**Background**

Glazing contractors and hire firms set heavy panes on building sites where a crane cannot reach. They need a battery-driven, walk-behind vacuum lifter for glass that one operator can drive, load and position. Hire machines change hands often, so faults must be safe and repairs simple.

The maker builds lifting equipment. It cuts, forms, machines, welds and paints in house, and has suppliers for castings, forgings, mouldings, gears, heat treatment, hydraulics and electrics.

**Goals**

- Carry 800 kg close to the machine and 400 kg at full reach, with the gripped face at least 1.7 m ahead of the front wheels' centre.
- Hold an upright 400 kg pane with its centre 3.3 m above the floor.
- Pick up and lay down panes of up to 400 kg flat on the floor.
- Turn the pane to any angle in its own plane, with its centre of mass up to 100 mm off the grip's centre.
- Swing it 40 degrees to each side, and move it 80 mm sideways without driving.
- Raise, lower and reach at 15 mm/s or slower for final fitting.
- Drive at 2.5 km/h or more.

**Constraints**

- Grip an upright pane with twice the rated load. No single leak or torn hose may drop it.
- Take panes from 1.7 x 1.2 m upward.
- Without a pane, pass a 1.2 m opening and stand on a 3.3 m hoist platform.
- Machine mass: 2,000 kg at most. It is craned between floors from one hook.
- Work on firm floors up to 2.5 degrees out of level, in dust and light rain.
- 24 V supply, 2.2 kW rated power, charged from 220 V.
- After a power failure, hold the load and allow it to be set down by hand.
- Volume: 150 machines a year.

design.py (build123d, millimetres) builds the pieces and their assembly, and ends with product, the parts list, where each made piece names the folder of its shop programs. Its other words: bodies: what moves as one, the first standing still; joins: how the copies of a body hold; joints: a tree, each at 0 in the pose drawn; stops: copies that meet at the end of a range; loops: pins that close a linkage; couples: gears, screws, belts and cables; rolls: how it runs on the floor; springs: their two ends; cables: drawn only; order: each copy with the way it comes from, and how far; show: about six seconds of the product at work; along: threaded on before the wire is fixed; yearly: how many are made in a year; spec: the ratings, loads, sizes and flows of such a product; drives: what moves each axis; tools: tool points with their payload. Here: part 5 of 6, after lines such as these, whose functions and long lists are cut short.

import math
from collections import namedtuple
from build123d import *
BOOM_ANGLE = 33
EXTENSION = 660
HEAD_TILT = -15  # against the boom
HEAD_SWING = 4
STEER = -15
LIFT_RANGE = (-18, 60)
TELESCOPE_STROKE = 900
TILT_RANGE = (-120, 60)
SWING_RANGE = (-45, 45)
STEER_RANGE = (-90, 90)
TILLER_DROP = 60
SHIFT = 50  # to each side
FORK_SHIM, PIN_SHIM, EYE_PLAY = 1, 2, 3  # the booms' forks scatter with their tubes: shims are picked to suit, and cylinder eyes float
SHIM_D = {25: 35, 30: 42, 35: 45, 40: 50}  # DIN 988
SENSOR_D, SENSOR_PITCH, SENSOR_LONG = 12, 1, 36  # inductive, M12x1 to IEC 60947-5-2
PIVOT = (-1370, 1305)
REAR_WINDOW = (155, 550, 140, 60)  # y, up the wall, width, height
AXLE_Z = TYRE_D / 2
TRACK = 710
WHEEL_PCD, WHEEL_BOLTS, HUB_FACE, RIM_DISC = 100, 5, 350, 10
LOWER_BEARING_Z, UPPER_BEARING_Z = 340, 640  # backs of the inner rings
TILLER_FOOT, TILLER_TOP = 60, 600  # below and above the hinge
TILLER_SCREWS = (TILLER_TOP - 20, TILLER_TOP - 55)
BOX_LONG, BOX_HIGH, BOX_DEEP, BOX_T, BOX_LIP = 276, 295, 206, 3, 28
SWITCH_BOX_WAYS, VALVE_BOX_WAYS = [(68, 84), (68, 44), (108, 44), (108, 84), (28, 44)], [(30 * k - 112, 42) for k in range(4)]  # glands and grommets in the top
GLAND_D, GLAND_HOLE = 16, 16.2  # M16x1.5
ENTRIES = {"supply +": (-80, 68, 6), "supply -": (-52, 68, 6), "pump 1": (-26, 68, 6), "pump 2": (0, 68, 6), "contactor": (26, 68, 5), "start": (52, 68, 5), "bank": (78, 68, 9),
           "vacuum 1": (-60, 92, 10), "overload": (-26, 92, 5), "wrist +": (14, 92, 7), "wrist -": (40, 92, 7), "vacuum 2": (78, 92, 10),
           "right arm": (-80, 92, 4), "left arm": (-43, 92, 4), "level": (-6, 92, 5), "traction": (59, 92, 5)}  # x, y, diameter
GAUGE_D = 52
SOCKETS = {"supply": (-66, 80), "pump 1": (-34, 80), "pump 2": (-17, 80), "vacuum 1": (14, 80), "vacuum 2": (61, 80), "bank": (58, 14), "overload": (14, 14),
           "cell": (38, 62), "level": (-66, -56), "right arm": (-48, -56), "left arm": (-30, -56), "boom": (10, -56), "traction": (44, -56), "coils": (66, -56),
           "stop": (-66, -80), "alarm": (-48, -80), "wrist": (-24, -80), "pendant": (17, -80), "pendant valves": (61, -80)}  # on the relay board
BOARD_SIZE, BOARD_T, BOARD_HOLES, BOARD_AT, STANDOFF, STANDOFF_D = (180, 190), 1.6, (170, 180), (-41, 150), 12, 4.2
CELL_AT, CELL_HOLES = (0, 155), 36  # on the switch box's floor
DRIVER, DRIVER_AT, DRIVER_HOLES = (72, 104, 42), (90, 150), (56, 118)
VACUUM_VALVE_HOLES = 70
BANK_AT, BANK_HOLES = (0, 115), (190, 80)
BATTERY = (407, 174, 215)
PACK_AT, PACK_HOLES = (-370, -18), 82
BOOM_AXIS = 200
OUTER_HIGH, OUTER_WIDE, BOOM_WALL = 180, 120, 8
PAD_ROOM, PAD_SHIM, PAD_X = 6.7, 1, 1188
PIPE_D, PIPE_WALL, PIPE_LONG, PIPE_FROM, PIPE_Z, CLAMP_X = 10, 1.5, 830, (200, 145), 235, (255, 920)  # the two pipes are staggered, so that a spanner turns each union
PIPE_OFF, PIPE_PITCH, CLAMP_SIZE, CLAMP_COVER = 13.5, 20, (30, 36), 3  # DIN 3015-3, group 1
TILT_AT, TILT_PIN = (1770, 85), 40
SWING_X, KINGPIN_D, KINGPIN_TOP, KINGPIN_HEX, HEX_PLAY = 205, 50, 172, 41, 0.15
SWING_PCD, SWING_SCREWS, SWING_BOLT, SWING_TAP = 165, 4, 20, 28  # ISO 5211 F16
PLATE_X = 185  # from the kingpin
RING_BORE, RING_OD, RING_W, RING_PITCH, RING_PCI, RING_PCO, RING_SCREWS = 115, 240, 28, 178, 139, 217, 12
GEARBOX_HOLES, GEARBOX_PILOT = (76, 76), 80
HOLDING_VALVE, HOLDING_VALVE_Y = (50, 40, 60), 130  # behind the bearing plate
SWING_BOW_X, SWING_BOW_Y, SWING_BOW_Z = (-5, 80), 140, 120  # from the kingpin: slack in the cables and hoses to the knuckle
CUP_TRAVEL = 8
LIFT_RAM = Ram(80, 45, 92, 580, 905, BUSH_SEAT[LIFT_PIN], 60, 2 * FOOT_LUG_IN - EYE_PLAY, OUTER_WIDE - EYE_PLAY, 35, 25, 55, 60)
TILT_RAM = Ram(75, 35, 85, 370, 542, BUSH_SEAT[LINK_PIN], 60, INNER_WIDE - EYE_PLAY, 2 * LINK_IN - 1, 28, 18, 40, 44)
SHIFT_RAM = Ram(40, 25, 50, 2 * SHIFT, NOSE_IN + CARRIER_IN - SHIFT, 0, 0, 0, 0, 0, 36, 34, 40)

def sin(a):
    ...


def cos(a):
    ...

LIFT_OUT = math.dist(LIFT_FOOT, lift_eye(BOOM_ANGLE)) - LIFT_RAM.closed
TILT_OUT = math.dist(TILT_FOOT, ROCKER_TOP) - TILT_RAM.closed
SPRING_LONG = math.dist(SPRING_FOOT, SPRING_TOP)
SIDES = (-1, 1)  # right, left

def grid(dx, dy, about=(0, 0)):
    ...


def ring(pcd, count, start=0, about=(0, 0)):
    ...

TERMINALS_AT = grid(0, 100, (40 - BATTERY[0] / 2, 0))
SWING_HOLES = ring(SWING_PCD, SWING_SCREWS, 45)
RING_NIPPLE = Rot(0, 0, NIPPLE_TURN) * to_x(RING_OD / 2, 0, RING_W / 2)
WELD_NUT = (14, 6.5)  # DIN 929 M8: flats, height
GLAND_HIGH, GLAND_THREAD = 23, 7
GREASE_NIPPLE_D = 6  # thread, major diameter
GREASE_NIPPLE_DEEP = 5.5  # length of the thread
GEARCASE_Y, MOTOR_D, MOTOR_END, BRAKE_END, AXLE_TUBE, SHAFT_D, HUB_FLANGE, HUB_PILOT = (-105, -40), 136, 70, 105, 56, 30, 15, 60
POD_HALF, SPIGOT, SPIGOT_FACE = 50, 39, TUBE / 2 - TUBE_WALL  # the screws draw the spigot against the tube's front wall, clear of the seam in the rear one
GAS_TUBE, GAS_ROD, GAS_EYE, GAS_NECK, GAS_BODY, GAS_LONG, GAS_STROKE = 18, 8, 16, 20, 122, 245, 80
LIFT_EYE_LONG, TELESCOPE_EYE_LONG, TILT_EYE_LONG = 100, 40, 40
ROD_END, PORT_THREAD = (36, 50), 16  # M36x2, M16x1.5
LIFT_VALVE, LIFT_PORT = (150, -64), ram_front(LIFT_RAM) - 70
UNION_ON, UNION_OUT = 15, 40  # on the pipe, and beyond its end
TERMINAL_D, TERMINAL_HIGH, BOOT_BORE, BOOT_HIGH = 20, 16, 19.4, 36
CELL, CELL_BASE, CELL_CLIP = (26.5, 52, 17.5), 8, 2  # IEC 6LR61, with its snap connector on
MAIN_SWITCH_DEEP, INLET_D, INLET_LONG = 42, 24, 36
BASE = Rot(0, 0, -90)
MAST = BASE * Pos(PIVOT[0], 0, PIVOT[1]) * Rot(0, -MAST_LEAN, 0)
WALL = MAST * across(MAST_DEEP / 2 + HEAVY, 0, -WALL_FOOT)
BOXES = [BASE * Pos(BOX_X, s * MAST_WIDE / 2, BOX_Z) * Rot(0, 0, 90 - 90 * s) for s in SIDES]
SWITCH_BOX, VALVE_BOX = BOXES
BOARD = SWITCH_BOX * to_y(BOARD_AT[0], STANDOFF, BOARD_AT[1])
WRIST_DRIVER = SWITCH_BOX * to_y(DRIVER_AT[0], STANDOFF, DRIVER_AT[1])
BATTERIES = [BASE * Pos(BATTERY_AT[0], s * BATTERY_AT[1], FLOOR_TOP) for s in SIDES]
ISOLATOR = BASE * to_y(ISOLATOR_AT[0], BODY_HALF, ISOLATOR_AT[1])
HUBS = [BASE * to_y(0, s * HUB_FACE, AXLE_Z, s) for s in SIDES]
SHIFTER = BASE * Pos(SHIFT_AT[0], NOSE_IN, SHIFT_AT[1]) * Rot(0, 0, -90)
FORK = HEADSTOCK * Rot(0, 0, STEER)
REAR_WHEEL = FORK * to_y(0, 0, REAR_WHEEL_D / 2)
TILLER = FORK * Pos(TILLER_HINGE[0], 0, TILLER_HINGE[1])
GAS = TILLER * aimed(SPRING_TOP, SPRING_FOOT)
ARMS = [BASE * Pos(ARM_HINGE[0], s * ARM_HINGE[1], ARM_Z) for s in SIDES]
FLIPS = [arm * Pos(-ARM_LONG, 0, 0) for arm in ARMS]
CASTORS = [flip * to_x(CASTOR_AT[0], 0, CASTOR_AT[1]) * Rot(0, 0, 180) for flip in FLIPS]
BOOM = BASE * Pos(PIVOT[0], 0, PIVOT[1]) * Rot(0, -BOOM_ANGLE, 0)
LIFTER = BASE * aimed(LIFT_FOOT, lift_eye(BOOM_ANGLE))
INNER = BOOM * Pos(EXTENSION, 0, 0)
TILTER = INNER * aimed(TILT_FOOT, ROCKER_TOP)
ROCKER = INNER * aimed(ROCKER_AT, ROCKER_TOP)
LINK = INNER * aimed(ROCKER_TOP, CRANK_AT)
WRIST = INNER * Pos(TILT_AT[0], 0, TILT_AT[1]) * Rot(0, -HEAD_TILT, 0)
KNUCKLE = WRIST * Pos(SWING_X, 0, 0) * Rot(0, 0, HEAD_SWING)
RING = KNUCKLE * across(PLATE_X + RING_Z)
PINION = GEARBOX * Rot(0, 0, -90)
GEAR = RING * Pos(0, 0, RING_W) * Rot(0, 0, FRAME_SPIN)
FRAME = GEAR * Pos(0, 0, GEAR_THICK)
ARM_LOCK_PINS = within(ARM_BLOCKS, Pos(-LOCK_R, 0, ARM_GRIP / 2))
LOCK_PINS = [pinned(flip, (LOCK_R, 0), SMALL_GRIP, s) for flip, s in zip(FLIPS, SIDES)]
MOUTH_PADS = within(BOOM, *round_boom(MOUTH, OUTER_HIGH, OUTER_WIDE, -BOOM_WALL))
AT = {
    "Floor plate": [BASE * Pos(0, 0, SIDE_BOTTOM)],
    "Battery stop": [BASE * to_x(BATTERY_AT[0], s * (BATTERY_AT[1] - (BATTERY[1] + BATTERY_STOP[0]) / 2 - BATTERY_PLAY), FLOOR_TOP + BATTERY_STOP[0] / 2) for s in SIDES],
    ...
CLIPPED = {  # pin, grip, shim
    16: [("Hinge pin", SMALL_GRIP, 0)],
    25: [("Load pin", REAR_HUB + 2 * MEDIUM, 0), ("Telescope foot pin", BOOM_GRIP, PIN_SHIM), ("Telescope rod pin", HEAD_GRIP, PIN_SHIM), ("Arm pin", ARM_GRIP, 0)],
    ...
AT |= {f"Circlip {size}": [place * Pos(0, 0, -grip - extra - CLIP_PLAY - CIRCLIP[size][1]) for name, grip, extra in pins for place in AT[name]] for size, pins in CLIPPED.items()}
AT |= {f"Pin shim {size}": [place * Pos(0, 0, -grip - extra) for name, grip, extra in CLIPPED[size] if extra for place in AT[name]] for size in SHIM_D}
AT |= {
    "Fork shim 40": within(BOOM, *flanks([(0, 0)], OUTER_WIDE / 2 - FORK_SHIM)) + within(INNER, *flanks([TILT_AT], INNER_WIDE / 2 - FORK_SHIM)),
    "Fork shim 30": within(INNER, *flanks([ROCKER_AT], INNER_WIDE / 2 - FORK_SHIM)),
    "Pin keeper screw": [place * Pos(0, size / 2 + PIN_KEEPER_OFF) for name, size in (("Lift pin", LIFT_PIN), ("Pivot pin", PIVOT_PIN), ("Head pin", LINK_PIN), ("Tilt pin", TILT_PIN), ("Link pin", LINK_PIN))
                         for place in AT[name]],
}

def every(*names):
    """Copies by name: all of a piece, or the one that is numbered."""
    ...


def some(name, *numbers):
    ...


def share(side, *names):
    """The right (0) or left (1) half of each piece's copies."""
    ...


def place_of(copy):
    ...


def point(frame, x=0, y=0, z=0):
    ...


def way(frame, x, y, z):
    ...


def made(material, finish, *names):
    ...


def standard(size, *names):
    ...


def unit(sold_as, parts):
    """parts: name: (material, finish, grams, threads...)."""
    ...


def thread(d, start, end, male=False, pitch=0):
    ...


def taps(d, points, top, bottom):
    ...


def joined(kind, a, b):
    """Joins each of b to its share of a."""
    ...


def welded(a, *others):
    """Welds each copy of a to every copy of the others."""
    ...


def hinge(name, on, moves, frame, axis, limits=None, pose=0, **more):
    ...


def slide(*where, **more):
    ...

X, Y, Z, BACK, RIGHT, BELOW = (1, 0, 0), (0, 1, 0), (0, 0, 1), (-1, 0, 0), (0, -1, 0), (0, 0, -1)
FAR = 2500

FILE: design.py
def put(names, frame=None, toward=Z, travel=FAR):
    """A step for each copy, which comes from a direction in a frame, or else in its own coordinates."""
    return [{"put": [copy], "from": way(frame or place_of(copy), *toward), "travel": travel} for copy in (every(names) if isinstance(names, str) else names)]


def put_unit(names, frame, toward=Z, travel=FAR):
    return [{"put": every(*names), "from": way(frame, *toward), "travel": travel}]


def put_by(names, frame, *moves):
    return [{"put": every(*names), "path": [way(frame, *move) for move in moves]}]


def put_pair(name, frame):
    """The right half of the copies comes from the right, and the left half from the left."""
    return put(share(0, name), frame, RIGHT) + put(share(1, name), frame, Y)


def first(*names):
    return [{"put": every(*names)}]


def group(name, steps):
    return [{"group": name, "steps": steps}]


def put_pin(pin, *rings):
    return put([pin]) + put(rings, toward=BELOW)


S355, SHEET = "structural steel S355", "steel DC01"
YELLOW, GREY, BLACK = "#f7b801 paint", "#3a3f46 paint", "#1b1c1f paint"
SILVER = "#b4bcc4 paint"
HAND = ("right", "left")

# Every screw in a tapped hole of the chassis, boom or head is set with medium thread lock.
PIECES = (
    made(S355, YELLOW, "Floor plate", "Battery stop", "Side plate", "Left side plate", "Front wall", "Rear wall", "Mast", "Mast cap", "Pivot sleeve", "Mast gusset", "Cylinder lug", "Right nose cheek", "Left nose cheek", "Bumper", "Beam plate", "Deck",
         "Sole plate", "Tail plate", "Steering tube", "Steering stop", "Arm lug", "Arm stop", "Stop bar", "Support arm", "Hinge block", "Arm cam", "Castor cheek", "Castor pad", "Outer boom", "Boom cap", "Pivot cheek", "Lift lug", "Collar side", "Collar top",
         "Collar strap", "Pad plate", "Boom doubler", "Pad keeper", "Lifting eye", "Rocker plate", "Rocker sleeve", "Tilt link", "Link spacer", "Wrist cheek", "Wrist sleeve", "Wrist back", "Lower swing lug", "Upper swing lug", "Swing stop", "Knuckle hub",
         "Knuckle web", "Bearing plate", "Centre plate", "Rail", "Rung", "Middle arm", "Arm socket", "End arm")
    | made(S355, GREY, "Inner boom", "Inner cap", "Head plate")
    | made(S355, BLACK, "Axle carrier", "Saddle cap", "Fork crown", "Fork leg", "Steering stem", "Steering lever", "Tiller lug", "Tiller stop", "Spring tab", "Tiller arm", "Battery shelf", "Reservoir tube", "Reservoir end")
    | {"Tiller bar": {"folder": "stop_bar", "material": S355, "finish": BLACK}}
    | made("mild steel S235", GREY, "Side weight", "Tail weight")
    | made(SHEET, GREY, "Hood top", "Right hood bevel", "Left hood bevel", "Hood skirt", "Hood front", "Nose top", "Nose side")
    | made(SHEET, BLACK, "Switch box", "Valve box", "Box cover")
    | made(SHEET, YELLOW, "Gear guard", "Guard lid")
    | made("alloy steel 42CrMo4", "zinc steel", "Pivot pin", "Lift pin", "Telescope foot pin", "Telescope rod pin", "Head pin", "Tilt pin", "Link pin", "Hinge pin", "Arm pin", "Kingpin")
    | made("steel C45", "zinc steel", "Tie bar", "Dust cap")
    | made("steel C45", "chrome", "Guide bar")
    | made("steel C45", "blackened steel", "Frame gear", "Pinion")
    | made("mild steel S235", "zinc steel", "Boom pipe", "Tie bar cap")
    | made("acetal (POM)", "white plastic", "Mouth pad", "Tail pad")
    | made("stainless steel 304", "stainless steel", "Mouth shim", "Tail shim")
    | made("phosphor bronze", "bronze", "Stem bush")
    | made("spring steel", "blackened steel", "Cup spring")
    | made("FR4", "green", "Relay board")
    | made(S355, GREY, "Inner tail cap")
    | standard("ISO7380 M6x12", "Cover screw", "Hood screw", "Nose screw, thread lock", "Guard screw, thread lock")
    | standard("ISO7380 M6x8", "Holder screw")
    | standard("ISO4017 M6x40", "Clamp bolt")
    | standard("ISO4017 M8x12", "Castor screw, thread lock")
    | standard("ISO4017 M8x30", "Socket clamp screw")
    | standard("ISO4017 M10x35", "Saddle bolt")
    | standard("ISO4017 M10x60", "Power pack bolt")
    | standard("ISO4762 M10x25", "Socket bolt")
    | standard("ISO4017 M12x25", "Wheel bolt")
    | standard("ISO4017 M12x40", "Shift rod bolt")
    | standard("ISO4017 M16x30", "Guide bar bolt")
    | standard("ISO4017 M16x40", "Tie bar bolt, thread lock", "Shift barrel bolt")
    | standard("ISO4762 M3x6", "Board screw")
    | standard("ISO4762 M3x12", "Driver screw")
    | standard("ISO4762 M4x10", "Cell holder screw")
    | standard("ISO4762 M4x30", "Manifold screw")
    | standard("ISO4762 M6x10", "Clip screw", "Earth screw")
    | standard("ISO4762 M6x12", "Vacuum valve screw", "Pump screw", "Keeper screw", "Angle switch screw")
    | standard("ISO4762 M6x16", "Wall screw", "Union screw", "Level switch screw", "Isolator screw", "Holding valve screw")
    | standard("ISO4762 M6x25", "Pad keeper screw")
    | standard("ISO4762 M8x12", "Box screw")
    | standard("ISO4762 M8x16", "Valve bank screw")
    | standard("ISO4762 M8x20", "Tiller screw")
    | standard("ISO4762 M8x35", "Outer ring screw", "Gearbox screw")
    | standard("ISO4762 M8x60", "Frame screw")
    | standard("ISO4017 M20x50", "Swing drive screw")
    | standard("ISO4026 M6x8", "Pinion set screw")
    | standard("ISO7040 M10", "Socket nut")
    | standard("ISO7040 M24", "Stem nut")
    | standard("ISO7089 M24", "Stem washer")
    | standard("CLINCH M6", "Cover nut", "Holder nut")
    | standard("STANDOFF M3x12", "Standoff")
    | unit("large washer ISO7093 M16, 50 x 3, zinc steel", {"Guide bar washer": ("steel", "zinc steel", 41)})
    | unit("spiral retaining ring to DIN 471 16 x 1, groove 15.2 x 1.1", {"Circlip 16": ("spring steel", "blackened steel", 0.7)})
    | unit("spiral retaining ring to DIN 471 25 x 1.2, groove 23.9 x 1.3", {"Circlip 25": ("spring steel", "blackened steel", 1.9)})
    | unit("spiral retaining ring to DIN 471 28 x 1.5, groove 26.6 x 1.6", {"Circlip 28": ("spring steel", "blackened steel", 2.6)})
    | unit("spiral retaining ring to DIN 471 30 x 1.5, groove 28.6 x 1.6", {"Circlip 30": ("spring steel", "blackened steel", 3.2)})
    | unit("spiral retaining ring to DIN 471 35 x 1.5, groove 33 x 1.6", {"Circlip 35": ("spring steel", "blackened steel", 4)})
    | unit("spiral retaining ring to DIN 471 40 x 1.75, groove 37.5 x 1.85", {"Circlip 40": ("spring steel", "blackened steel", 6)})
    | {f"{kind} shim {size}": {"bought": f"shim ring {size} x {SHIM_D[size]} x {thick}, steel, DIN 988", "material": "steel", "finish": "zinc steel", "grams": round(0.00617 * (SHIM_D[size] ** 2 - size**2) * thick, 1)}
       for kind, thick, sizes in (("Pin", PIN_SHIM, SHIM_D), ("Fork", FORK_SHIM, (30, 40))) for size in sizes}
    | unit("coiled spring pin 16 x 80, heavy duty, ISO 8748, 210 kN in double shear", {"Cross pin": ("spring steel", "blackened steel", 88)})
    | unit("hexagon weld nut DIN 929 M8, plain steel", {"Weld nut": ("mild steel S235", YELLOW, 6, thread(8, (0, 0, 0), (0, 0, WELD_NUT[1])))})
    | unit("hexagon bolt DIN 931 M10 x 240, 8.8", {"Shelf bolt": ("steel 8.8", "zinc steel", 158, thread(10, (0, 0, -195), (0, 0, -240), True))})
    | unit("hexagon bolt DIN 931 M16 x 300, 8.8", {"Tail bolt": ("steel 8.8", "zinc steel", 504, thread(16, (0, 0, -243), (0, 0, -300), True))})
    | unit("low head socket screw DIN 7984 M6 x 8, 8.8", {"Pin keeper screw": ("steel 8.8", "zinc steel", 3.5, thread(6, (0, 0, 0), (0, 0, -8), True))})
    | unit("shoulder screw 8 x 12, M6, ISO 7379, 12.9", {"Spring screw": ("alloy steel 12.9", "blackened steel", 12, thread(6, (0, 0, -2.6), (0, 0, -11), True))})
    | unit("shoulder screw 20 x 90, M16, ISO 7379, 12.9", {"Cup stem": ("alloy steel 12.9", "blackened steel", 322, thread(16, (0, 0, -4.8), (0, 0, -22), True))})
    | unit("flanged composite bush 40 x 44 x 26, flange 53", {name: ("steel with bronze and PTFE lining", "tin-plated steel", 62) for name in ("Pivot bush", "Wrist bush")})
    | unit("flanged composite bush 50 x 55 x 25, flange 65", {"Kingpin bush": ("steel with bronze and PTFE lining", "tin-plated steel", 97)})
    | unit("flanged composite bush 30 x 34 x 26, flange 42", {"Rocker bush": ("steel with bronze and PTFE lining", "tin-plated steel", 46)})
    | unit("flanged composite bush 25 x 28 x 21.5, flange 35", {"Arm bush": ("steel with bronze and PTFE lining", "tin-plated steel", 24)})
    | unit("flanged composite bush 16 x 18 x 12, flange 24", {"Hinge bush": ("steel with bronze and PTFE lining", "tin-plated steel", 6)})
    | unit("wrapped composite bush 40 x 44 x 20", {"Guide bush": ("steel with bronze and PTFE lining", "tin-plated steel", 40)})
    | unit("wrapped composite bush 30 x 34 x 15", {"Link bush": ("steel with bronze and PTFE lining", "tin-plated steel", 23)})
    | unit("detent pin 12 x 73 with ring, stainless", {"Lock pin": ("stainless steel 304", "stainless steel", 86), "Lock pin ring": ("stainless steel 304", "stainless steel", 3)})
    | unit("detent pin 12 x 105 with ring, stainless", {"Arm lock pin": ("stainless steel 304", "stainless steel", 114), "Arm lock pin ring": ("stainless steel 304", "stainless steel", 3)})
    | unit("tube end plug for tube 50 x 50 x 4", {"Tube plug": ("polyethylene", "black plastic", 16)})
    | unit("rubber grommet for a 14 mm hole in a 4 mm wall, bore 8", {"Hose grommet": ("rubber", "black rubber", 1.2)})
    | unit("rubber grommet for a 20 mm hole in a 4 mm wall, bore 13", {"Tiller grommet": ("rubber", "black rubber", 2.2)})
    | unit("rubber grommet for a 20 mm hole in a 3 mm wall, bore 12.5", {"Box grommet": ("rubber", "black rubber", 2.2)})
    | unit("oblong rubber grommet for a 140 x 60 window in a 25 mm wall", {"Window grommet": ("rubber", "black rubber", 45)})
    | unit("blind rubber grommet for a 20 mm hole in a 2 mm wall", {"Guard plug": ("rubber", "black rubber", 1.8)})
    | unit("grease nipple M6, DIN 71412 A, straight", {"Grease nipple": ("zinc steel", "zinc steel", 3.1, thread(GREASE_NIPPLE_D, (0, 0, -GREASE_NIPPLE_DEEP), (0, 0, 0), True))})
    | unit("polyamide gland M16 x 1.5 with lock nut, for 10 mm cable or hose, IP68", {
        "Cable gland": ("pa6", "black plastic", 6.4, thread(GLAND_D, (0, 0, 0), (0, 0, -GLAND_THREAD), True, 1.5)), "Gland nut": ("pa6", "black plastic", 1, thread(GLAND_D, (0, 0, 0), (0, 0, 4), False, 1.5))})
    | unit("snap-in cable entry plate with membranes, 190 x 60, IP65", {"Cable entry plate": ("TPE", "black rubber", 130)})
    | unit("self-adhesive closed-cell EPDM foam tape, 3 mm", {"Cover seal": ("foam", "black rubber", 20)})
    | unit("self-adhesive washer of firm closed-cell EPDM foam, 18 x 6.6 x 3", {name: ("foam", "black rubber", 0.2) for name in ("Hood pad", "Nose pad")})
    | unit("lined clip for a 10 mm cable, one M6 screw", {"Cable clip": ("zinc steel", "zinc steel", 11)})
    | unit("crimp ring terminal M6, 1.5-2.5 mm2", {"Earth lug": ("copper, tinned", "tin", 1.2)})
    | unit("taper roller bearing 30208, 40 x 80 x 19.75", {"Taper bearing cup": ("bearing steel 100Cr6", "ground steel", 139), "Taper bearing cone": ("bearing steel 100Cr6", "ground steel", 281)})
    | unit("bolted crossed roller bearing 115 x 240 x 28, static 135 kN, with an M6 grease port", {
        "Slewing outer ring": ("bearing steel", "ground steel", 3971, thread(6, point(RING_NIPPLE), point(RING_NIPPLE, 0, 0, -8))), "Slewing inner ring": ("bearing steel", "ground steel", 2829, *taps(8, ring(RING_PCI, RING_SCREWS), RING_W, 0))})
    | unit("drive motor 24 V 1200 W on a transaxle, 75:1, with differential and spring brake", {"Transaxle": ("cast iron", BLACK, 42000), "Half shaft": ("steel", "zinc steel", 2950, *taps(12, ring(WHEEL_PCD, WHEEL_BOLTS), 0, -HUB_FLANGE))})
    | unit("wheel with treaded solid tyre 4.00-8 of polyurethane 92 Shore A, five holes on 100, 2000 kg at 4 km/h", {"Rim": ("steel", "#8b97a3 paint", 5500), "Tyre": ("polyurethane", "#333436 rubber", 11500)})
    | unit("load wheel 250 x 100, polyurethane on cast iron, two 6305 bearings, 2000 kg", {"Rear wheel": ("cast iron", "grey paint", 9800), "Rear tread": ("polyurethane", "#303030 plastic", 1160), "Rear wheel bearings": ("bearing steel", "steel", 690)})
    | unit("load pin 25 x 134, 25 kN, 24 V, with keeper, amplifier and two limit relays", {"Load pin": ("stainless steel", "stainless steel", 680)})
    | unit("heavy swivel castor 125, black polyurethane, holes 80 x 60, 300 kg", {"Castor plate": ("zinc steel", "zinc steel", 304), "Castor fork": ("zinc steel", "zinc steel", 430), "Castor wheel": ("polyurethane", "black plastic", 358)})
    | unit("gas spring with eyes 8/18, stroke 80, length 245, 600 N", {"Gas spring tube": ("mild steel S235", "black paint", 98), "Gas spring rod": ("steel C35", "chrome", 68)})
    | unit("tiller head 24 V with throttle wings, belly button and charge display", {
        "Tiller head": ("PA6-GF30", "black plastic", 1900, *[thread(8, (SPIGOT_FACE, 0, z - TILLER_TOP), (SPIGOT_FACE - 20, 0, z - TILLER_TOP)) for z in TILLER_SCREWS]),
        "Belly button": ("ABS", "#e8622c plastic", 180), "Tiller display": ("ABS", "#7d7a8c plastic", 150), "Throttle wing": ("ABS", "#c4c6cc plastic", 45)})
    | unit("hydraulic cylinder 80/45 x 580 with double counterbalance valve, eyes with PTFE-lined bushes for 35 mm pins, 210 bar", {
        "Lift bush": ("steel with bronze and PTFE lining", "tin-plated steel", 53),
        "Lift barrel": ("steel", BLACK, 15500, thread(PORT_THREAD, (LIFT_PORT, 0, -50), (LIFT_PORT, 0, -41), False, 1.5)), "Lift elbow": ("steel", "zinc steel", 140, thread(PORT_THREAD, (LIFT_PORT, 0, -50), (LIFT_PORT, 0, -42), True, 1.5)),
        **{name: (material, finish, grams, thread(ROD_END[0], (LIFT_RAM.closed - LIFT_EYE_LONG, 0, 0), (LIFT_RAM.closed - LIFT_EYE_LONG + ROD_END[1], 0, 0), name == "Lift rod", 2))
           for name, material, finish, grams in (("Lift rod", "steel, hard chromed", "chrome", 11200), ("Lift rod eye", "steel", BLACK, 2400))}})
    | unit("hydraulic cylinder 63/40 x 900 with double counterbalance valve, eyes for 25 mm pins, 210 bar", {
        "Telescope barrel": ("steel", BLACK, 13400), "Telescope rod": ("steel, hard chromed", "chrome", 12600)})
    | unit("hydraulic cylinder 75/35 x 370 with load-holding valves, eyes with PTFE-lined bushes for 30 mm pins, 210 bar", {
        "Tilt bush": ("steel with bronze and PTFE lining", "tin-plated steel", 38),
        "Tilt barrel": ("steel", BLACK, 8200), "Tilt rod": ("steel, hard chromed", "chrome", 5100)})
    | unit("hydraulic cylinder 40/25 x 100, tapped ends, 210 bar", {
        "Shift barrel": ("steel", BLACK, 1700, thread(16, (0, 0, 0), (26, 0, 0))), "Shift rod": ("steel, hard chromed", "chrome", 1400, thread(12, (SHIFT_RAM.closed, 0, 0), (SHIFT_RAM.closed - 26, 0, 0)))})
    | unit("hydraulic power pack 24 V 2200 W, 5 l/min, 200 bar, 6 l tank", {"Power pack": ("steel", BLACK, 24000, *taps(10, grid(PACK_HOLES, 0), 0, 22))})
    | unit("solenoid valve bank 24 V, four 4/3 sections with manual overrides, 250 bar, with an emergency hand pump, a proportional flow regulator of 0.3 to 5 l/min and its ramp amplifier, "
           "reliefs of 100 bar for running out and 160 bar for shift, and a throttle for shift", {
        "Valve bank": ("steel", "zinc steel", 13100, *taps(8, grid(*BANK_HOLES), 0, 16))})
    | unit("twin pipe clamp half DIN 3015-3, group 1, for 10 mm pipe", {"Pipe clamp": ("PA6", "#d5d8dc plastic", 11)})
    | unit("cover plate DIN 3015-3, group 1", {"Clamp cover": ("steel", "zinc steel", 22)})
    | unit("cutting-ring union DIN 2353 10L with hose end, 315 bar", {"Pipe union": ("steel", "zinc steel", 80)})
    | unit("twin push-in union for vacuum on a stud M10, two separate ways for 8 mm hose", {"Coil post": ("brass", "nickel", 210, thread(10, (0, 0, 0), (0, 0, -10), True))})
    | unit("junction box on a stud M10, with twelve terminals of 32 A, one M20 and three M16 cable glands, IP66", {"Junction box": ("aluminium", "grey paint", 260, thread(10, (0, 0, 0), (0, 0, -10), True))})
    | unit("pair of recoil hoses coiled together, polyurethane, each 8 x 5 mm and 10 turns", {"Spiral hose": ("polyurethane", "#d9dde0 plastic", 70)})
    | unit("spiral cable PUR 4 x 2.5 + 4 x 0.5 mm2, 16 turns", {"Spiral cable": ("polyurethane", "#d9dde0 plastic", 560)})
    | unit("twin solenoid check valve for vacuum, two separate ways for 8 mm hose, 24 V 2 x 3 W, open when fed", {"Holding valve": ("aluminium", "black plastic", 320)})
    | unit("part-turn worm gearbox, 100 mm centres, 50:1, self-locking, 4000 N m, flange ISO 5211 F16, hexagon socket 41, with a 225:1 bevel-planetary gear motor 24 V 400 W and three cam switches", {
        "Swing gearbox": ("cast iron", SILVER, 25000, *taps(SWING_BOLT, SWING_HOLES, 0, SWING_TAP)), "Swing motor": ("steel", "#22303c paint", 4000), "Swing output": ("steel", "steel", 1620)})
    | unit("worm gear motor 24 V 250 W, 63 mm centres, 50:1 behind a 10:1 planetary stage, self-locking, 200 N m rated, 300 N m peak, 6.2 kN radial, keyed shaft 25 in a bearing nose", {
        "Rotation gearbox": ("aluminium", SILVER, 6400, *taps(8, grid(*GEARBOX_HOLES), 0, -20)), "Rotation motor": ("steel", "#22303c paint", 3100), "Rotation shaft": ("steel", "steel", 1650)})
    | unit("vacuum cup 300 for glass, sealing on 292, M16 boss, with hose elbow", {"Cup plate": ("aluminium", "aluminium", 1750, thread(16, (0, 0, 0), (0, 0, 25))), "Cup seal": ("rubber EPDM", "#6fa3b5 rubber", 600)})
    | unit("rotary union for vacuum, two ways, with flange and torque lug", {"Union rotor": ("aluminium", "aluminium", 330), "Union stator": ("aluminium", "aluminium", 260)})
    | unit("vacuum manifold, one inlet and three outlets for 6 mm hose", {"Manifold": ("aluminium", "aluminium", 90)})
    | unit("hose nipple M12x1.5 for 8 mm hose", {"Hose nipple": ("brass", "brass", 22, thread(12, (0, 0, 0), (0, 0, -9), True, 1.5))})
    | unit("rocking-piston vacuum pump 24 V 80 W, 30 l/min, to -0.9 bar, with check valve", {"Vacuum pump": ("aluminium", SILVER, 1600)})
    | unit("vacuum valve 3/2, 24 V 5 W, latching, with filter, two vacuum switches, and separate contacts for grip and release", {"Vacuum valve": ("aluminium", "aluminium", 620, *taps(6, grid(VACUUM_VALVE_HOLES, 0), 0, 14))})
    | unit("panel vacuum gauge 52, -1 to 0 bar", {
        "Vacuum gauge": ("steel", "black paint", 110, thread(GAUGE_D, (0, 0, 0), (0, 0, -16), True, 1.5)), "Gauge nut": ("PA6", "black plastic", 8, thread(GAUGE_D, (0, 0, 0), (0, 0, 8), False, 1.5))})
    | unit("mushroom emergency stop switch for a 22 mm hole, 2 NC, 24 V 10 A", {
        "Stop button body": ("pa6", "black plastic", 14, thread(22, (0, 0, -13), (0, 0, -0.5), True, 1.5)), "Stop button head": ("pa6", "red plastic", 14),
        "Stop button nut": ("pa6", "grey plastic", 4, thread(22, (0, 0, 0), (0, 0, 6), False, 1.5)), "Stop button contacts": ("pa6", "grey plastic", 28)})
    | unit("control pendant 24 V with 16 push buttons, speed dial and emergency stop", {"Pendant": ("PA6", "black plastic", 700), "Pendant stop button": ("PA6", "red plastic", 12)})
    | unit("sounder with flashing red lamp 24 V 1 W, working from 6 to 30 V, 95 dB, for a 22 mm hole, IP65", {
        "Alarm": ("PC", "red plastic", 24, thread(22, (0, 0, -16), (0, 0, -0.5), True, 1.5)), "Alarm nut": ("pa6", "grey plastic", 4, thread(22, (0, 0, 0), (0, 0, 6), False, 1.5))})
    | unit("alkaline block battery 9 V, IEC 6LR61, with snap connector", {"Alarm cell": ("steel", "black paint", 48)})
    | unit("clip holder for a 9 V block, with two M4 inserts", {"Cell holder": ("PA6", "black plastic", 20, *taps(4, grid(0, CELL_HOLES), 0, CELL_BASE))})
    | unit("two-channel DC motor driver 24 V, 2 x 30 A, with current limits, soft start and plugs for 6 mm2", {"Wrist driver": ("aluminium", "black plastic", 420)})
    | standard("MAGNET 20x5", "Pendant magnet")
    | unit("lead-acid battery AGM 12 V 120 Ah", {"Battery": ("ABS", "#4a4d52 plastic", 34000)})
    | unit("insulating boot for a battery terminal and 35 mm2 cable", {"Terminal boot": ("rubber", "black rubber", 12)})
    | unit("battery charger 220 V to 24 V 15 A", {"Charger": ("aluminium", "aluminium", 2100)})
    | unit("mains inlet 250 V 16 A, three poles, with cap and 5 A fuse, M24x1.5", {"Mains inlet": ("PA6", "black plastic", 45, thread(INLET_D, (0, 0, 0), (0, 0, -20), True, 1.5))})
    | unit("key switch 24 V 100 A for a 22 mm hole", {
        "Main switch": ("PA6", "black plastic", 95, thread(22, (0, 0, -BOX_T), (0, 0, 12), True, 1.5)), "Main switch nut": ("PA6", "black plastic", 4, thread(22, (0, 0, 0), (0, 0, 6), False, 1.5))})
    | unit("battery isolator switch 24 V 300 A, flange mounted, with a lockable knob, IP66", {"Battery isolator": ("PA6-GF30", "black plastic", 260), "Isolator knob": ("PA6", "red plastic", 20)})
    | unit("inductive proximity switch M12 x 1 x 36, flush, 4 mm, 24 V, PNP, normally open, 200 mA, with lock nut, IP67", {
        **{name: ("brass", "nickel", 22, thread(SENSOR_D, (0, 0, 0), (0, 0, SENSOR_LONG), True, SENSOR_PITCH)) for name in ("Arm sensor", "Tiller sensor")},
        **{name: ("brass", "nickel", 4, thread(SENSOR_D, (0, 0, 0), (0, 0, 4), False, SENSOR_PITCH)) for name in ("Arm sensor nut", "Tiller sensor nut")}})
    | unit("two-axis tilt switch 24 V, relay contact closed within 3 degrees of level, IP67", {"Level switch": ("PA6-GF30", "black plastic", 110)})
    | unit("tilt switch 24 V with two set points and two relay contacts, IP67", {"Boom angle switch": ("PA6-GF30", "black plastic", 110)})
    | unit("traction motor controller 24 V 125 A, with brake output, ramps, and inputs for enable, tiller switch and creep speed", {"Traction controller": ("aluminium", "black plastic", 900)})
    | unit("main contactor 24 V 250 A", {"Main contactor": ("PA6", "black plastic", 480)})
    | unit("fuse block with strip fuses of 250 A, 50 A, 30 A and 20 A", {"Main fuse": ("PA6", "black plastic", 210)})
    | {"Pane": {"bought": "float glass 1640 x 1220 x 10", "material": "glass", "finish": "clear", "grams": 50000, "prop": True}}
)

BODIES = {
    "axle": every("Transaxle", "Axle carrier", "Saddle cap", "Saddle bolt", "Guide bar", "Guide bar washer", "Guide bar bolt", "Shift rod", "Shift rod bolt"),
    **{f"{hand} wheel": share(k, "Half shaft", "Rim", "Tyre", "Wheel bolt") for k, hand in enumerate(HAND)},
    "fork": every("Taper bearing cone", "Fork crown", "Fork leg", "Steering stem", "Rear wheel bearings", "Load pin", "Keeper screw", "Circlip 25-1", "Dust cap", "Steering lever", "Tiller lug", "Tiller stop", "Tiller bar", "Tiller sensor", "Tiller sensor nut",
                  "Stem washer", "Stem nut", "Spring tab-1", "Spring screw-1", "Hinge pin-1", "Circlip 16-1"),
    "rear wheel": every("Rear wheel", "Rear tread"),
    "tiller": every("Tiller arm", "Tiller head", "Belly button", "Tiller display", "Throttle wing", "Tiller screw", "Tiller grommet", "Spring tab-2", "Spring screw-2", "Hinge bush-1", "Hinge bush-2"),
    "gas tube": every("Gas spring tube"),
    "gas rod": every("Gas spring rod"),
    **{f"{hand} arm": share(k, "Support arm", "Hinge block", "Arm cam", "Arm bush") + some("Hinge bush", 3 + 2 * k, 4 + 2 * k) for k, hand in enumerate(HAND)},

    **{f"{hand} bracket": share(k, "Castor cheek", "Castor pad", "Castor plate", "Castor screw, thread lock", "Stop bar") + some("Hinge pin", 2 + k) + some("Circlip 16", 2 + k) for k, hand in enumerate(HAND)},
    **{f"{hand} castor fork": share(k, "Castor fork") for k, hand in enumerate(HAND)},
    **{f"{hand} castor wheel": share(k, "Castor wheel") for k, hand in enumerate(HAND)},
    **{f"{hand} {what} pin": share(k, name, f"{name} ring") for what, name in (("arm", "Arm lock pin"), ("bracket", "Lock pin")) for k, hand in enumerate(HAND)},
    "lift barrel": every("Lift barrel", "Lift elbow") + some("Lift bush", 1, 2),
    "lift rod": every("Lift rod", "Lift rod eye") + some("Lift bush", 3, 4),
    "boom": every("Outer boom", "Boom cap", "Pivot cheek", "Lift lug", "Collar side", "Collar top", "Collar strap", "Pad plate", "Lifting eye", "Pivot pin", "Circlip 40-1", "Lift pin-2", "Circlip 35-2", "Mouth pad",
                  "Mouth shim", "Pad keeper", "Pad keeper screw", "Boom doubler", "Pin shim 40-1", "Pin shim 35-2", "Pin shim 25-1", "Fork shim 40-1", "Fork shim 40-2",
                  "Boom pipe", "Pipe union", "Pipe clamp", "Clamp cover", "Clamp bolt", "Cable clip", "Clip screw", "Telescope barrel", "Telescope foot pin", "Circlip 25-2", "Coil post-1", "Junction box-1", "Spiral hose", "Spiral cable",
                  "Boom angle switch", "Angle switch screw", "Pin keeper screw-2", "Pin keeper screw-3"),
    "inner boom": every("Inner boom", "Inner cap", "Inner tail cap", "Head plate", "Tail pad", "Telescope rod", "Telescope rod pin", "Circlip 25-3", "Head pin", "Circlip 30-1", "Circlip 30-2", "Tilt pin", "Circlip 40-2",
                        "Coil post-2", "Junction box-2", "Tail shim", "Pin shim 25-2", "Pin shim 30", "Pin shim 40-2", "Fork shim 30", "Fork shim 40-3", "Fork shim 40-4") + some("Pin keeper screw", 4, 5, 6),
    "tilt barrel": every("Tilt barrel") + some("Tilt bush", 1, 2),
    "tilt rod": every("Tilt rod", "Tilt bush-3"),
    "rocker": every("Rocker plate", "Rocker sleeve", "Rocker bush", "Link pin-1", "Circlip 30-3", "Pin keeper screw-7"),
    "link": every("Tilt link", "Link spacer", "Link bush"),
    "wrist": every("Wrist cheek", "Wrist sleeve", "Wrist back", "Lower swing lug", "Upper swing lug", "Swing stop", "Wrist bush", "Kingpin bush", "Link pin-2", "Circlip 30-4", "Pin keeper screw-8",
                   "Swing gearbox", "Swing motor", "Swing drive screw"),
    "knuckle": every("Swing output", "Kingpin", "Cross pin", "Knuckle hub", "Knuckle web", "Bearing plate", "Slewing outer ring", "Outer ring screw", "Rotation gearbox", "Rotation motor", "Gearbox screw",
                     "Gear guard", "Guard lid", "Guard plug", "Grease nipple", "Guard screw, thread lock", "Union stator", "Holding valve", "Holding valve screw"),
    "pinion": every("Rotation shaft", "Pinion", "Pinion set screw"),
    "frame": every("Slewing inner ring", "Frame gear", "Centre plate", "Frame screw", "Union rotor", "Union screw", "Rail", "Rung", "Middle arm", "Arm socket", "End arm", "Socket bolt", "Socket nut", "Tube plug", "Hose grommet", "Manifold", "Manifold screw",
                   "Weld nut", "Socket clamp screw", "Stem bush", "Circlip 28", "Cup spring"),
    "cups": every("Cup stem", "Cup plate", "Cup seal", "Pane"),
}
BODIES["chassis"] = [copy for copy in every(*AT) if not any(copy in body for body in BODIES.values())]

JOINS = [
    *welded("Floor plate", "Battery stop", "Side plate", "Left side plate", "Front wall", "Mast", "Cylinder lug"),
    *welded("Side plate", "Front wall", "Rear wall"),
    *welded("Left side plate", "Front wall", "Rear wall"),
    *welded("Rear wall", "Mast", "Cylinder lug", "Mast gusset", "Beam plate"),
    *welded("Mast", "Mast cap", "Pivot sleeve", "Mast gusset", "Beam plate"),
    *welded("Right nose cheek", "Front wall", "Floor plate", "Bumper"),
    *welded("Left nose cheek", "Front wall", "Floor plate", "Bumper"),
    *welded("Beam plate", "Deck", "Sole plate", "Tail plate"),
    *welded("Deck", "Steering tube", "Steering stop"),
    *welded("Sole plate", "Steering tube"),
    *joined("weld", every("Side plate", "Left side plate"), "Arm lug"),
    *joined("weld", "Arm stop", "Arm lug"),
    *joined("weld", "Support arm", "Hinge block"),
    *joined("weld", "Hinge block", "Arm cam"),
    *welded("Hood top", "Right hood bevel", "Left hood bevel", "Hood front"),
    *joined("weld", every("Right hood bevel", "Left hood bevel"), "Hood skirt"),
    *welded("Hood front", "Hood skirt"),
    *welded("Nose top", "Nose side"),
    *welded("Fork crown", "Fork leg", "Steering stem"),
    *welded("Steering lever", "Tiller lug", "Tiller stop"),
    *welded("Tiller stop", "Tiller lug", "Spring tab-1"),
    *welded("Tiller bar", "Tiller lug"),
    *welded("Tiller arm", "Spring tab-2"),
    *joined("weld", "Castor pad", "Castor cheek"),
    *[[cheek, bar, "weld"] for k in (0, 1) for cheek in share(k, "Castor cheek") for bar in share(k, "Stop bar")],
    *joined("weld", "Battery shelf", "Reservoir end"),
    *joined("weld", "Reservoir tube", "Reservoir end"),
    *welded("Outer boom", "Boom cap", "Pivot cheek", "Lift lug", "Collar side", "Collar top", "Collar strap", "Pad plate", "Boom doubler", "Lifting eye"),
    *welded("Collar side", "Collar top", "Collar strap"),
    *welded("Collar top", "Boom doubler"),
    *welded("Inner boom", "Inner cap", "Inner tail cap", "Head plate"),
    *welded("Rocker sleeve", "Rocker plate"),
    *welded("Link spacer", "Tilt link"),
    *welded("Wrist cheek", "Wrist sleeve", "Wrist back", "Lower swing lug"),
    *welded("Wrist back", "Lower swing lug", "Upper swing lug"),
    *welded("Swing stop", "Wrist back", "Lower swing lug", "Upper swing lug"),
    *welded("Knuckle web", "Knuckle hub", "Bearing plate"),
    *welded("Gear guard", "Guard lid"),
    *welded("Centre plate", "Rail", "Rung-1", "Rung-2"),
    *welded("Rail", "Rung"),
    *joined("weld", "Rail", "Middle arm"),
    *joined("weld", some("Rail", 1, 2, 1, 2), "Arm socket"),
    *joined("weld", "Arm socket", "Weld nut"),
    # bought bushes, plugs, spring pins and clinched parts bring their own oversize, and are drawn at the size of their holes
    *joined("press", "Pivot sleeve", "Pivot bush"),
    *joined("press", every("Right nose cheek", "Left nose cheek"), "Guide bush"),
    *joined("press", "Steering tube", "Taper bearing cup"),
    *joined("press", "Steering stem", ["Taper bearing cone-1"]),
    *joined("press", "Tiller arm", some("Hinge bush", 1, 2)),
    *joined("press", "Support arm", some("Hinge bush", 3, 4, 5, 6)),
    *joined("press", "Hinge block", "Arm bush"),
    *joined("press", "Battery", "Terminal boot"),
    *joined("press", "Box cover", "Holder nut"),
    *joined("press", "Switch box", "Standoff"),
    *joined("press", every("Switch box", "Valve box"), "Cover nut"),
    *joined("press", "Rocker sleeve", "Rocker bush"),
    *joined("press", "Tilt link", "Link bush"),
    *joined("press", "Wrist sleeve", "Wrist bush"),
    *joined("press", every("Lower swing lug", "Upper swing lug"), "Kingpin bush"),
    *joined("press", "Knuckle hub", "Cross pin"),
    *[join for name in ("Stem bush", "Tube plug") for join in joined("press", ["End arm-1", "End arm-1", "Middle arm-1", "Middle arm-2", "End arm-2", "End arm-2"], name)],
    *[[clamp, pipe, "clamp"] for k in (0, 1) for clamp in some("Pipe clamp", 1 + 2 * k, 2 + 2 * k, 5 + 2 * k, 6 + 2 * k) for pipe in share(k, "Boom pipe")],
    *joined("clamp", "Cell holder", "Alarm cell"),
    *joined("snap", "Rung", "Hose grommet"),
    *joined("snap", "Tiller arm", "Tiller grommet"),
    *joined("snap", "Valve box", "Box grommet"),
    *joined("snap", "Rear wall", "Window grommet"),
    *joined("snap", "Gear guard", "Guard plug"),
    *joined("snap", "Switch box", "Cable entry plate"),
    *joined("crimp", "Boom pipe", "Pipe union"),
    *joined("glue", "Box cover", "Cover seal"),
    *joined("glue", "Hood skirt", "Hood pad"),
    *joined("glue", "Nose side", "Nose pad"),
    *joined("glue", "Pendant", "Pendant magnet"),
    *joined("magnet", "Valve box", "Pendant magnet"),
    *[join for size, pins in CLIPPED.items() for join in joined("snap", every(*[name for name, *_ in pins]), f"Circlip {size}")],
    *joined("snap", "Stem bush", "Circlip 28"),
]

JOINTS = [
    *[hinge(f"{hand} wheel", "axle", f"{hand} wheel", BASE * Pos(0, s * TRACK / 2, AXLE_Z), Y) for s, hand in zip(SIDES, HAND)],
    slide("shift", "axle", "chassis", SHIFTER, BACK, (-SHIFT, SHIFT)),
    hinge("steering", "chassis", "fork", FORK * Pos(0, 0, LOWER_BEARING_Z), Z, STEER_RANGE, STEER, holds_by="hand"),
    hinge("rear wheel", "fork", "rear wheel", REAR_WHEEL, Z),
    hinge("tiller", "fork", "tiller", TILLER, RIGHT, (0, TILLER_DROP), holds_by="hand"),
    hinge("gas spring eye", "tiller", "gas tube", GAS, Y),
    slide("gas spring", "gas tube", "gas rod", GAS, X, (GAS_LONG - GAS_STROKE, GAS_LONG), SPRING_LONG),
    # the boom goes right up only when the sensors see both support arms out; a sprung ball keeps each of their pins in
    *[joint for k, (s, hand) in enumerate(zip(SIDES, HAND)) for joint in (
        slide(f"{hand} arm pin", "chassis", f"{hand} arm pin", ARM_LOCK_PINS[k], Z, (0, 120), loose=True),
        hinge(f"{hand} arm", "chassis", f"{hand} arm", ARMS[k], (0, 0, -s), (0, 90), after={f"{hand} arm pin": 120}, holds_by=[f"Arm lock pin-{1 + k}", f"Support arm-{1 + k}"]),
        slide(f"{hand} bracket pin", f"{hand} arm", f"{hand} bracket pin", LOCK_PINS[k], Z, (0, 90), loose=True),
        hinge(f"{hand} bracket", f"{hand} arm", f"{hand} bracket", FLIPS[k], RIGHT, (0, 90), after={f"{hand} bracket pin": 90}, holds_by=[f"Lock pin-{1 + k}", f"Castor cheek-{1 + 2 * k}"]),
        hinge(f"{hand} castor swivel", f"{hand} bracket", f"{hand} castor fork", CASTORS[k], Z, holds_by="load", after={f"{hand} bracket pin": 90, f"{hand} bracket": 90}),
        hinge(f"{hand} castor wheel", f"{hand} castor fork", f"{hand} castor wheel", AT["Castor wheel"][k], Z))],
    hinge("lift", "chassis", "boom", BOOM, RIGHT, LIFT_RANGE, BOOM_ANGLE),
    hinge("lift foot", "chassis", "lift barrel", LIFTER, Y),
    slide("lift cylinder", "lift barrel", "lift rod", LIFTER, X, (0, LIFT_RAM.stroke), LIFT_OUT),
    slide("telescope", "boom", "inner boom", BOOM * Pos(PAD_X, 0, BOOM_AXIS), X, (0, TELESCOPE_STROKE), EXTENSION),
    hinge("tilt", "inner boom", "wrist", WRIST, RIGHT, TILT_RANGE, HEAD_TILT),
    hinge("rocker", "inner boom", "rocker", ROCKER, Y),
    hinge("link", "rocker", "link", LINK, Y),
    hinge("tilt foot", "inner boom", "tilt barrel", TILTER, Y),
    slide("tilt cylinder", "tilt barrel", "tilt rod", TILTER, X, (0, TILT_RAM.stroke), TILT_OUT),
    hinge("swing", "wrist", "knuckle", KNUCKLE, Z, SWING_RANGE, HEAD_SWING),
    hinge("rotation", "knuckle", "frame", GEAR, Z),
    hinge("pinion", "knuckle", "pinion", PINION, Z),
    slide("cup springs", "frame", "cups", FRAME, BELOW, (0, CUP_TRAVEL)),
]

WELDMENTS = [
    *group("chassis", [
        *first("Floor plate"), *put("Battery stop", BASE), *put("Mast", BASE), *put("Rear wall", MAST, X), *put("Front wall", BASE), *put("Cylinder lug", MAST), *put("Mast gusset", MAST, X), *put("Mast cap"), *put("Pivot sleeve"),
        *put_pair("Beam plate", BASE), *put("Deck", BASE, BACK), *put("Sole plate", BASE, BELOW), *put("Tail plate", BASE, BACK), *put("Steering tube"), *put("Steering stop", BASE), *put("Side plate", BASE, RIGHT), *put("Left side plate", BASE, Y),
        *put(every("Right nose cheek", "Left nose cheek", "Bumper"), BASE, X), *put_pair("Arm lug", BASE), *put("Arm stop", BASE, X, 100)]),
    *group("hood", [*first("Hood top"), *put("Right hood bevel", BASE, RIGHT), *put("Left hood bevel", BASE, Y), *put_pair("Hood skirt", BASE), *put("Hood front", BASE, X), *put("Hood pad", toward=BELOW, travel=10)]),
    *group("nose", [*first("Nose top"), *put_pair("Nose side", BASE), *put("Nose pad", toward=BELOW, travel=10)]),
    *group("fork", [*first("Fork crown"), *put("Steering stem"), *put("Fork leg", FORK, BELOW), *put(["Taper bearing cone-1"], FORK),
                    *put_unit(["Rear wheel", "Rear tread", "Rear wheel bearings"], FORK, BELOW), *put_pin("Load pin-1", "Circlip 25-1"), *put("Keeper screw")]),
    *group("lever", [*first("Steering lever"), *put("Tiller stop", FORK), *put_pair("Tiller lug", FORK), *put("Tiller bar", FORK), *put(["Spring tab-1"], FORK, BACK)]),
    *group("tiller", [*first("Tiller arm"), *put(["Spring tab-2"], TILLER, BACK), *put(some("Hinge bush", 1, 2)), *put("Tiller grommet"),
                      *put_unit(["Tiller head", "Belly button", "Tiller display", "Throttle wing"], TILLER), *put("Tiller screw")]),
    *[step for k, hand in enumerate(HAND) for step in (
        *group(f"{hand} bracket", [*first(f"Castor cheek-{1 + 2 * k}"), *put(share(k, "Stop bar"), BASE, Y), *put([f"Castor cheek-{2 + 2 * k}"], BASE, Y), *put(share(k, "Castor pad"), BASE, BACK),
                                   *put_unit(share(k, "Castor plate", "Castor fork", "Castor wheel"), BASE, BACK), *put(share(k, "Castor screw, thread lock"), travel=20)]),
        *group(f"{hand} arm", [*first(f"Support arm-{1 + k}"), *put(share(k, "Hinge block", "Arm cam"), BASE, X), *put(share(k, "Arm bush") + some("Hinge bush", 3 + 2 * k, 4 + 2 * k)), *put([f"@{hand} bracket"], BASE, BACK),
                               *put_pin(f"Hinge pin-{2 + k}", f"Circlip 16-{2 + k}"), *put_unit(share(k, "Lock pin", "Lock pin ring"), LOCK_PINS[k])]),
        *group(f"{hand} shelf", [*first(f"Battery shelf-{1 + k}"), *put(share(k, "Reservoir end", "Reservoir tube"), BASE), *put(share(k, "Hose nipple", "Vacuum pump", "Pump screw"))]))],
    *group("inner boom", [*first("Inner boom"), *put("Inner cap"), *put("Inner tail cap", INNER, BACK), *put_pair("Head plate", INNER), *put("Tail shim"), *put("Tail pad")]),
    *[step for k in range(1, 5) for step in group(f"pad {k}", [*first(f"Mouth pad-{k}"), *put([f"Mouth shim-{k}"])])],
    *[step for k, hand in enumerate(HAND) for step in group(f"{hand} cover", [*first(f"Box cover-{1 + k}"), *put(share(k, "Holder nut"), travel=20), *put(share(k, "Holder screw")), *put(share(k, "Cover seal"), BOXES[k], RIGHT)])],
    *group("rocker", [*first("Rocker sleeve"), *put_pair("Rocker plate", ROCKER), *put("Rocker bush")]),
    *group("link", [*first("Link spacer"), *put_pair("Tilt link", LINK), *put("Link bush")]),
    *group("knuckle", [*first("Knuckle hub"), *put(["Knuckle web-1"], KNUCKLE, BELOW), *put(["Knuckle web-2"], KNUCKLE), *put("Bearing plate"),
                       *put_by(["Rotation gearbox", "Rotation motor", "Rotation shaft"], KNUCKLE, (-32, 0, 0), (0, 0, -22), (-44, 0, 0), (0, 0, -400)), *put("Gearbox screw"),
                       *put("Holding valve"), *put("Holding valve screw")]),
    *group("guard", [*first("Gear guard"), *put("Guard lid"), *put("Guard plug")]),
    *group("wrist", [
        *first("Wrist sleeve"), *put_pair("Wrist cheek", WRIST), *put(every("Wrist back", "Lower swing lug", "Upper swing lug", "Swing stop"), WRIST, X), *put("Wrist bush"),
        *[step for copy in every("Kingpin bush") for step in put_by([copy], place_of(copy), (0, 0, 40), (300, 0, 0))],
        *put_unit(["Swing gearbox", "Swing motor", "Swing output"], WRIST), *put("Swing drive screw", travel=60), *put(["@knuckle"], WRIST, X), *put("Kingpin", toward=BELOW), *put("Cross pin"),
        *put_unit(["Slewing outer ring", "Slewing inner ring"], RING), *put("Outer ring screw"), *put("Grease nipple"), *put("Pinion"), *put("Pinion set screw"), *put("Frame gear"), *put(["@guard"], RING), *put("Guard screw, thread lock")]),
    *group("frame", [
        *first("Centre plate"), *put(every("Rail", "Rung", "Middle arm", "Arm socket"), FRAME), *put("Weld nut"), *put("End arm"), *put("Socket bolt"), *put("Socket nut"), *put("Socket clamp screw"), *put("Tube plug"), *put("Hose grommet", travel=20),
        *put("Manifold"), *put("Manifold screw"),
        *put("Stem bush", FRAME, BELOW), *put("Circlip 28"), *put("Cup spring"), *[step for k in range(1, 7) for step in put_unit([f"Cup plate-{k}", f"Cup seal-{k}"], FRAME)], *put("Cup stem")]),
    *[step for k in range(1, 5) for step in group(f"pipe {k}", [*first(f"Boom pipe-{k}"), *put(some("Pipe union", 2 * k - 1, 2 * k))])],
    *group("boom", [
        *first("Outer boom"), *put("Boom cap", BOOM, BACK), *put_pair("Pivot cheek", BOOM), *put_pair("Lift lug", BOOM), *put_pair("Collar side", BOOM), *put(every("Collar top", "Boom doubler", "Lifting eye"), BOOM),
        *put(every("Collar strap", "Pad plate"), BOOM, BELOW), *put(["@inner boom"], BOOM, X), *[step for k, place in enumerate(MOUTH_PADS) for step in put_by([f"@pad {k + 1}"], place, (150, 0, 0), (0, 0, 400))],
        *[step for copy in every("Pad keeper") for step in put_by([copy], place_of(copy), (0, 0, 40), (0, 400, 0))], *put("Pad keeper screw", travel=40),
        *put_unit(["Telescope barrel", "Telescope rod"], BOOM, BELOW), *put_pin("Telescope foot pin-1", "Pin shim 25-1", "Circlip 25-2"), *put_pin("Telescope rod pin-1", "Pin shim 25-2", "Circlip 25-3"),
        *put(some("Pipe clamp", 1, 2, 3, 4)), *put(["@pipe 1", "@pipe 2"], BOOM, RIGHT), *put(["@pipe 3", "@pipe 4"], BOOM, Y), *put(some("Pipe clamp", 5, 6, 7, 8), toward=BELOW), *put("Clamp cover"), *put("Clamp bolt"),
        *put("Cable clip"), *put("Clip screw"), *put("Boom angle switch"), *put("Angle switch screw")]),
]

ORDER = [
    *WELDMENTS,
    {"put": ["@chassis"]},
    *put("Pivot bush"), *put("Guide bush"), *put("Taper bearing cup"),
    # front axle
    *put_unit(["Transaxle", "Half shaft"], BASE, BELOW), *put_unit(["Shift barrel", "Shift rod"], BASE, RIGHT), *put("Shift barrel bolt"), *put("Axle carrier", BASE), *put("Guide bar"), *put("Guide bar washer"),
    *put("Guide bar bolt"), *put("Shift rod bolt"), *put("Saddle cap", BASE, BELOW), *put("Saddle bolt"),
    # steering and tiller
    *put(["@fork"], BASE, BELOW), *put(["Taper bearing cone-2"], BASE), *put("Dust cap"), *put(["@lever"], BASE), *put("Stem washer"), *put("Stem nut"), *put(["@tiller"], BASE),
    *put_pin("Hinge pin-1", "Circlip 16-1"), *put_unit(["Gas spring tube", "Gas spring rod"], TILLER, BACK), *put("Spring screw"), *put("Tiller sensor"), *put("Tiller sensor nut"),
    # under the hood
    *put_unit(["Lift barrel", "Lift elbow", "Lift rod", "Lift rod eye", "Lift bush"], BASE), *put_by(["Lift pin-1"], BASE, (0, -170, 0), (0, 0, FAR)),
    *[step for copy in ("Pin shim 35-1", "Circlip 35-1") for step in put_by([copy], BASE, (0, 60, 0), (0, 0, FAR))], *put(["Pin keeper screw-1"], travel=20),
    *put("Arm sensor", travel=60), *put("Arm sensor nut", travel=60), *put("Level switch"), *put("Level switch screw"),
    *put("Window grommet", travel=60), *put(every("Charger", "Traction controller", "Main contactor", "Main fuse", "Wall screw", "Earth lug", "Earth screw")), *put("Mains inlet", travel=60), *put("Power pack"), *put("Power pack bolt"), *put("Battery"),
    *put("Terminal boot", travel=60), *put(["@right shelf", "@left shelf"], BASE), *put("Shelf bolt"), *put_unit(["Battery isolator", "Isolator knob"], ISOLATOR), *put("Isolator screw"),
    # boxes and weights
    *group("switch box", [*first("Switch box"), *put("Standoff", toward=BELOW), *put(share(0, "Cover nut"), travel=20), *put("Cable entry plate", toward=BELOW)]),
    *group("valve box", [*first("Valve box"), *put(share(1, "Cover nut"), travel=20)]),
    *put(["@switch box"], BASE, RIGHT), *put(["@valve box"], BASE, Y), *put("Box screw"), *put("Box grommet", travel=20), *put("Relay board"), *put("Board screw"), *put("Wrist driver"), *put("Driver screw"),
    *[step for copy in every("Vacuum valve", "Cell holder", "Alarm cell") for step in put_by([copy], SWITCH_BOX, (0, 0, 40), (0, 400, 0))], *put("Vacuum valve screw"), *put("Cell holder screw"),
    *put_by(["Valve bank"], VALVE_BOX, (0, 0, 40), (0, 400, 0)), *put("Valve bank screw"),
    *put("Vacuum gauge"), *put("Cable gland", travel=40), *put("Alarm"), *put_unit(["Stop button body", "Stop button head"], BASE),
    *[step for copy in every("Gland nut", "Alarm nut", "Gauge nut", "Stop button nut", "Stop button contacts", "Main switch") for step in put_by([copy], SWITCH_BOX, (0, 0, -70), (0, 400, 0))], *put("Main switch nut"),
    *put(["@right cover"], BASE, RIGHT), *put(["@left cover"], BASE, Y), *put("Cover screw"), *group("pendant", [*first("Pendant", "Pendant stop button"), *put("Pendant magnet", toward=BELOW)]), *put(["@pendant"], BASE),
    *put("Tie bar"), *put_pair("Side weight", BASE), *put("Tie bar cap"), *put("Tie bar bolt, thread lock"), *put("Tail weight", BASE, BACK), *put("Tail bolt"),
    *[step for k, (s, hand) in enumerate(zip(SIDES, HAND)) for step in (
        *put_by([f"@{hand} arm"], BASE, (-20, 0, 0), (0, s * FAR, 0)), *put_pin(f"Arm pin-{1 + k}", f"Circlip 25-{4 + k}"), *put_unit(share(k, "Arm lock pin", "Arm lock pin ring"), BASE))],
    *put_by(["@nose"], BASE, (0, 0, FAR)), *put("Nose screw, thread lock"), *put_by(["@hood"], BASE, (0, 0, 20), (FAR, 0, 0)), *put("Hood screw"),
    *[step for k in (0, 1) for step in put_unit(share(k, "Rim", "Tyre"), HUBS[k])], *put("Wheel bolt"),
    # boom and head
    *put(["@boom"], BASE), *put(some("Fork shim 40", 1, 2), BOOM, BACK, 260), *put_pin("Pivot pin-1", "Pin shim 40-1", "Circlip 40-1"), *put_pin("Lift pin-2", "Pin shim 35-2", "Circlip 35-2"),
    *put(["@rocker"], INNER), *put("Fork shim 30", INNER, BELOW, 200), *put_pin("Head pin-2", "Pin shim 30-2", "Circlip 30-2"),
    *put(["@wrist"], WRIST, X), *put(some("Fork shim 40", 3, 4), INNER, BELOW, 200), *put_pin("Tilt pin-1", "Pin shim 40-2", "Circlip 40-2"), *put(["@link"], INNER), *put_pin("Link pin-2", "Circlip 30-4"),
    *put_unit(["Tilt barrel", "Tilt rod", "Tilt bush"], INNER), *put_pin("Head pin-1", "Pin shim 30-1", "Circlip 30-1"), *put_pin("Link pin-1", "Circlip 30-3"),
    *put(every("Pin keeper screw")[1:], travel=20), *put("Coil post"), *put("Junction box"), *put_unit(["Spiral hose"], BOOM, RIGHT), *put("Spiral cable", BOOM, Y), *put(["@frame"], FRAME), *put("Frame screw"),
    *put_unit(["Union rotor", "Union stator"], FRAME), *put("Union screw"), *put("Pane"),
]


# Cables and hoses

def cable(d, finish, *legs, bend=0):
    """legs: (body, frame, corner, corner, ...). The run is straight between corners and rounded at them."""
    corners = [(body, Vector(point(frame, *p))) for body, frame, *points in legs for p in points]
    spot = lambda body, p, along: [body, [round(v, 2) for v in p], [round(v, 4) for v in along.normalized()]]
    through = [spot(*corners[0], corners[1][1] - corners[0][1])]
    for k in range(1, len(corners) - 1):
        (_, a), (body, p), (_, b) = corners[k - 1:k + 2]
        half = (p - a).get_angle(b - p) / 2
        reach = min(max((bend or 4 * d) * sin(half) / cos(half), d), (p - a).length * (0.9 if k == 1 else 0.48), (b - p).length * (0.9 if k == len(corners) - 2 else 0.48))
        through += [spot(body, p - (p - a).normalized() * reach, p - a), spot(body, p + (b - p).normalized() * reach, b - p)]
    return {"d": d, "finish": finish, "through": through + [spot(*corners[-1], corners[-1][1] - corners[-2][1])]}


def back(*legs):
    return [(body, frame, *points[::-1]) for body, frame, *points in legs[::-1]]


def on(frame, *points):
    return "chassis", frame, *points


def terminal(side, end, rise=60):
    x, y = TERMINALS_AT[end]
    return on(BATTERIES[side], (x, y, BATTERY[2] + TERMINAL_HIGH), (x, y, BATTERY[2] + TERMINAL_HIGH + rise))


def stud(at, body, dx, dy=0, rise=60):
    """Out of the front of a unit on the rear wall."""
    return on(WALL, (at[0] + dx, at[1] + dy, body[2]), (at[0] + dx, at[1] + dy, body[2] + rise))


def socket(name, rise=45):
    return on(BOARD, (*SOCKETS[name], BOARD_T + 6), (*SOCKETS[name], rise))


def window(y, up=0):
    """Rearward through a window of the rear wall."""
    return on(WALL, (y, REAR_WINDOW[1] + up, 110), (y, REAR_WINDOW[1] + up, -70))


def entry(name, rise=45):
    """Up through the switch box's entry plate."""
    x, y, _ = ENTRIES[name]
    return on(SWITCH_BOX, (x, y, -90), (x, y, rise))


def driver(dx, dy, rise=45):
    """Out of the front of the wrist driver."""
    return on(WRIST_DRIVER, (dx, dy, DRIVER[2]), (dx, dy, DRIVER[2] + rise))


def to_switch_box(k, name, rise=45):
    """Through lane k of the right window and up into the box."""
    return window(-100 - 16 * (k % 8), 16 * (k // 8)), entry(name, rise)


def out_of_switch_box(k, below, above):
    return on(SWITCH_BOX, (*SWITCH_BOX_WAYS[k], BOX_HIGH - below), (*SWITCH_BOX_WAYS[k], BOX_HIGH + above))


def to_bank(k):
    """Through lane k of the left window to a port under the valve bank."""
    x, y = 50 - 50 * (k // 2), BANK_AT[1] + 36 * (k % 2) - 18
    return window(100 + 22 * k), on(VALVE_BOX, (x, y, -110), (x, y, BOX_T))


def from_bank(k):
    """From a port behind the valve bank, out of the box's top and past the boom's pivot."""
    x, y = VALVE_BOX_WAYS[k]
    return on(VALVE_BOX, (22 * k - 90, BANK_AT[1] - BANK_HOLES[1] / 2 - 10, 25), (22 * k - 90, 20, 45), (x, 20, 160), (x, y, 240), (x, y, BOX_HIGH + 50)), on(BASE, (PIVOT[0] - 90 + 20 * k, 100, PIVOT[1] - 60))


def pipe_end(s, k, end, lead):
    """Out of the union at a pipe's rear (0) or front (1) end."""
    x, y, z = PIPE_FROM[k > 0] + (-UNION_OUT, PIPE_LONG + UNION_OUT)[end], s * (OUTER_WIDE / 2 + PIPE_OFF), PIPE_Z + k * PIPE_PITCH / 2
    return "boom", BOOM, (x, y, z), (x + lead, y, z)


def to_wrist(dz):
    """Along the left head plate and round the tilt pin."""
    return ("inner boom", INNER, (1640, 80, 60 + dz), (TILT_AT[0] - 45, 80, TILT_AT[1] - 70 + dz)), ("wrist", WRIST, (55, 80, -60 + dz), (SWING_X - 90, 110, dz))


def over_swing(dz):
    """A bow beside the kingpin, which flattens as the head swings to the right."""
    rear, front = SWING_BOW_X
    return "knuckle", KNUCKLE, *[(x, SWING_BOW_Y - dz, SWING_BOW_Z + dz) for x in (rear, front + dz)]


def to_holding_valve(dz):
    return over_swing(dz), ("knuckle", KNUCKLE, (SWING_BOW_X[1] + dz, HOLDING_VALVE_Y, dz), (PLATE_X - HOLDING_VALVE[2], HOLDING_VALVE_Y, dz))
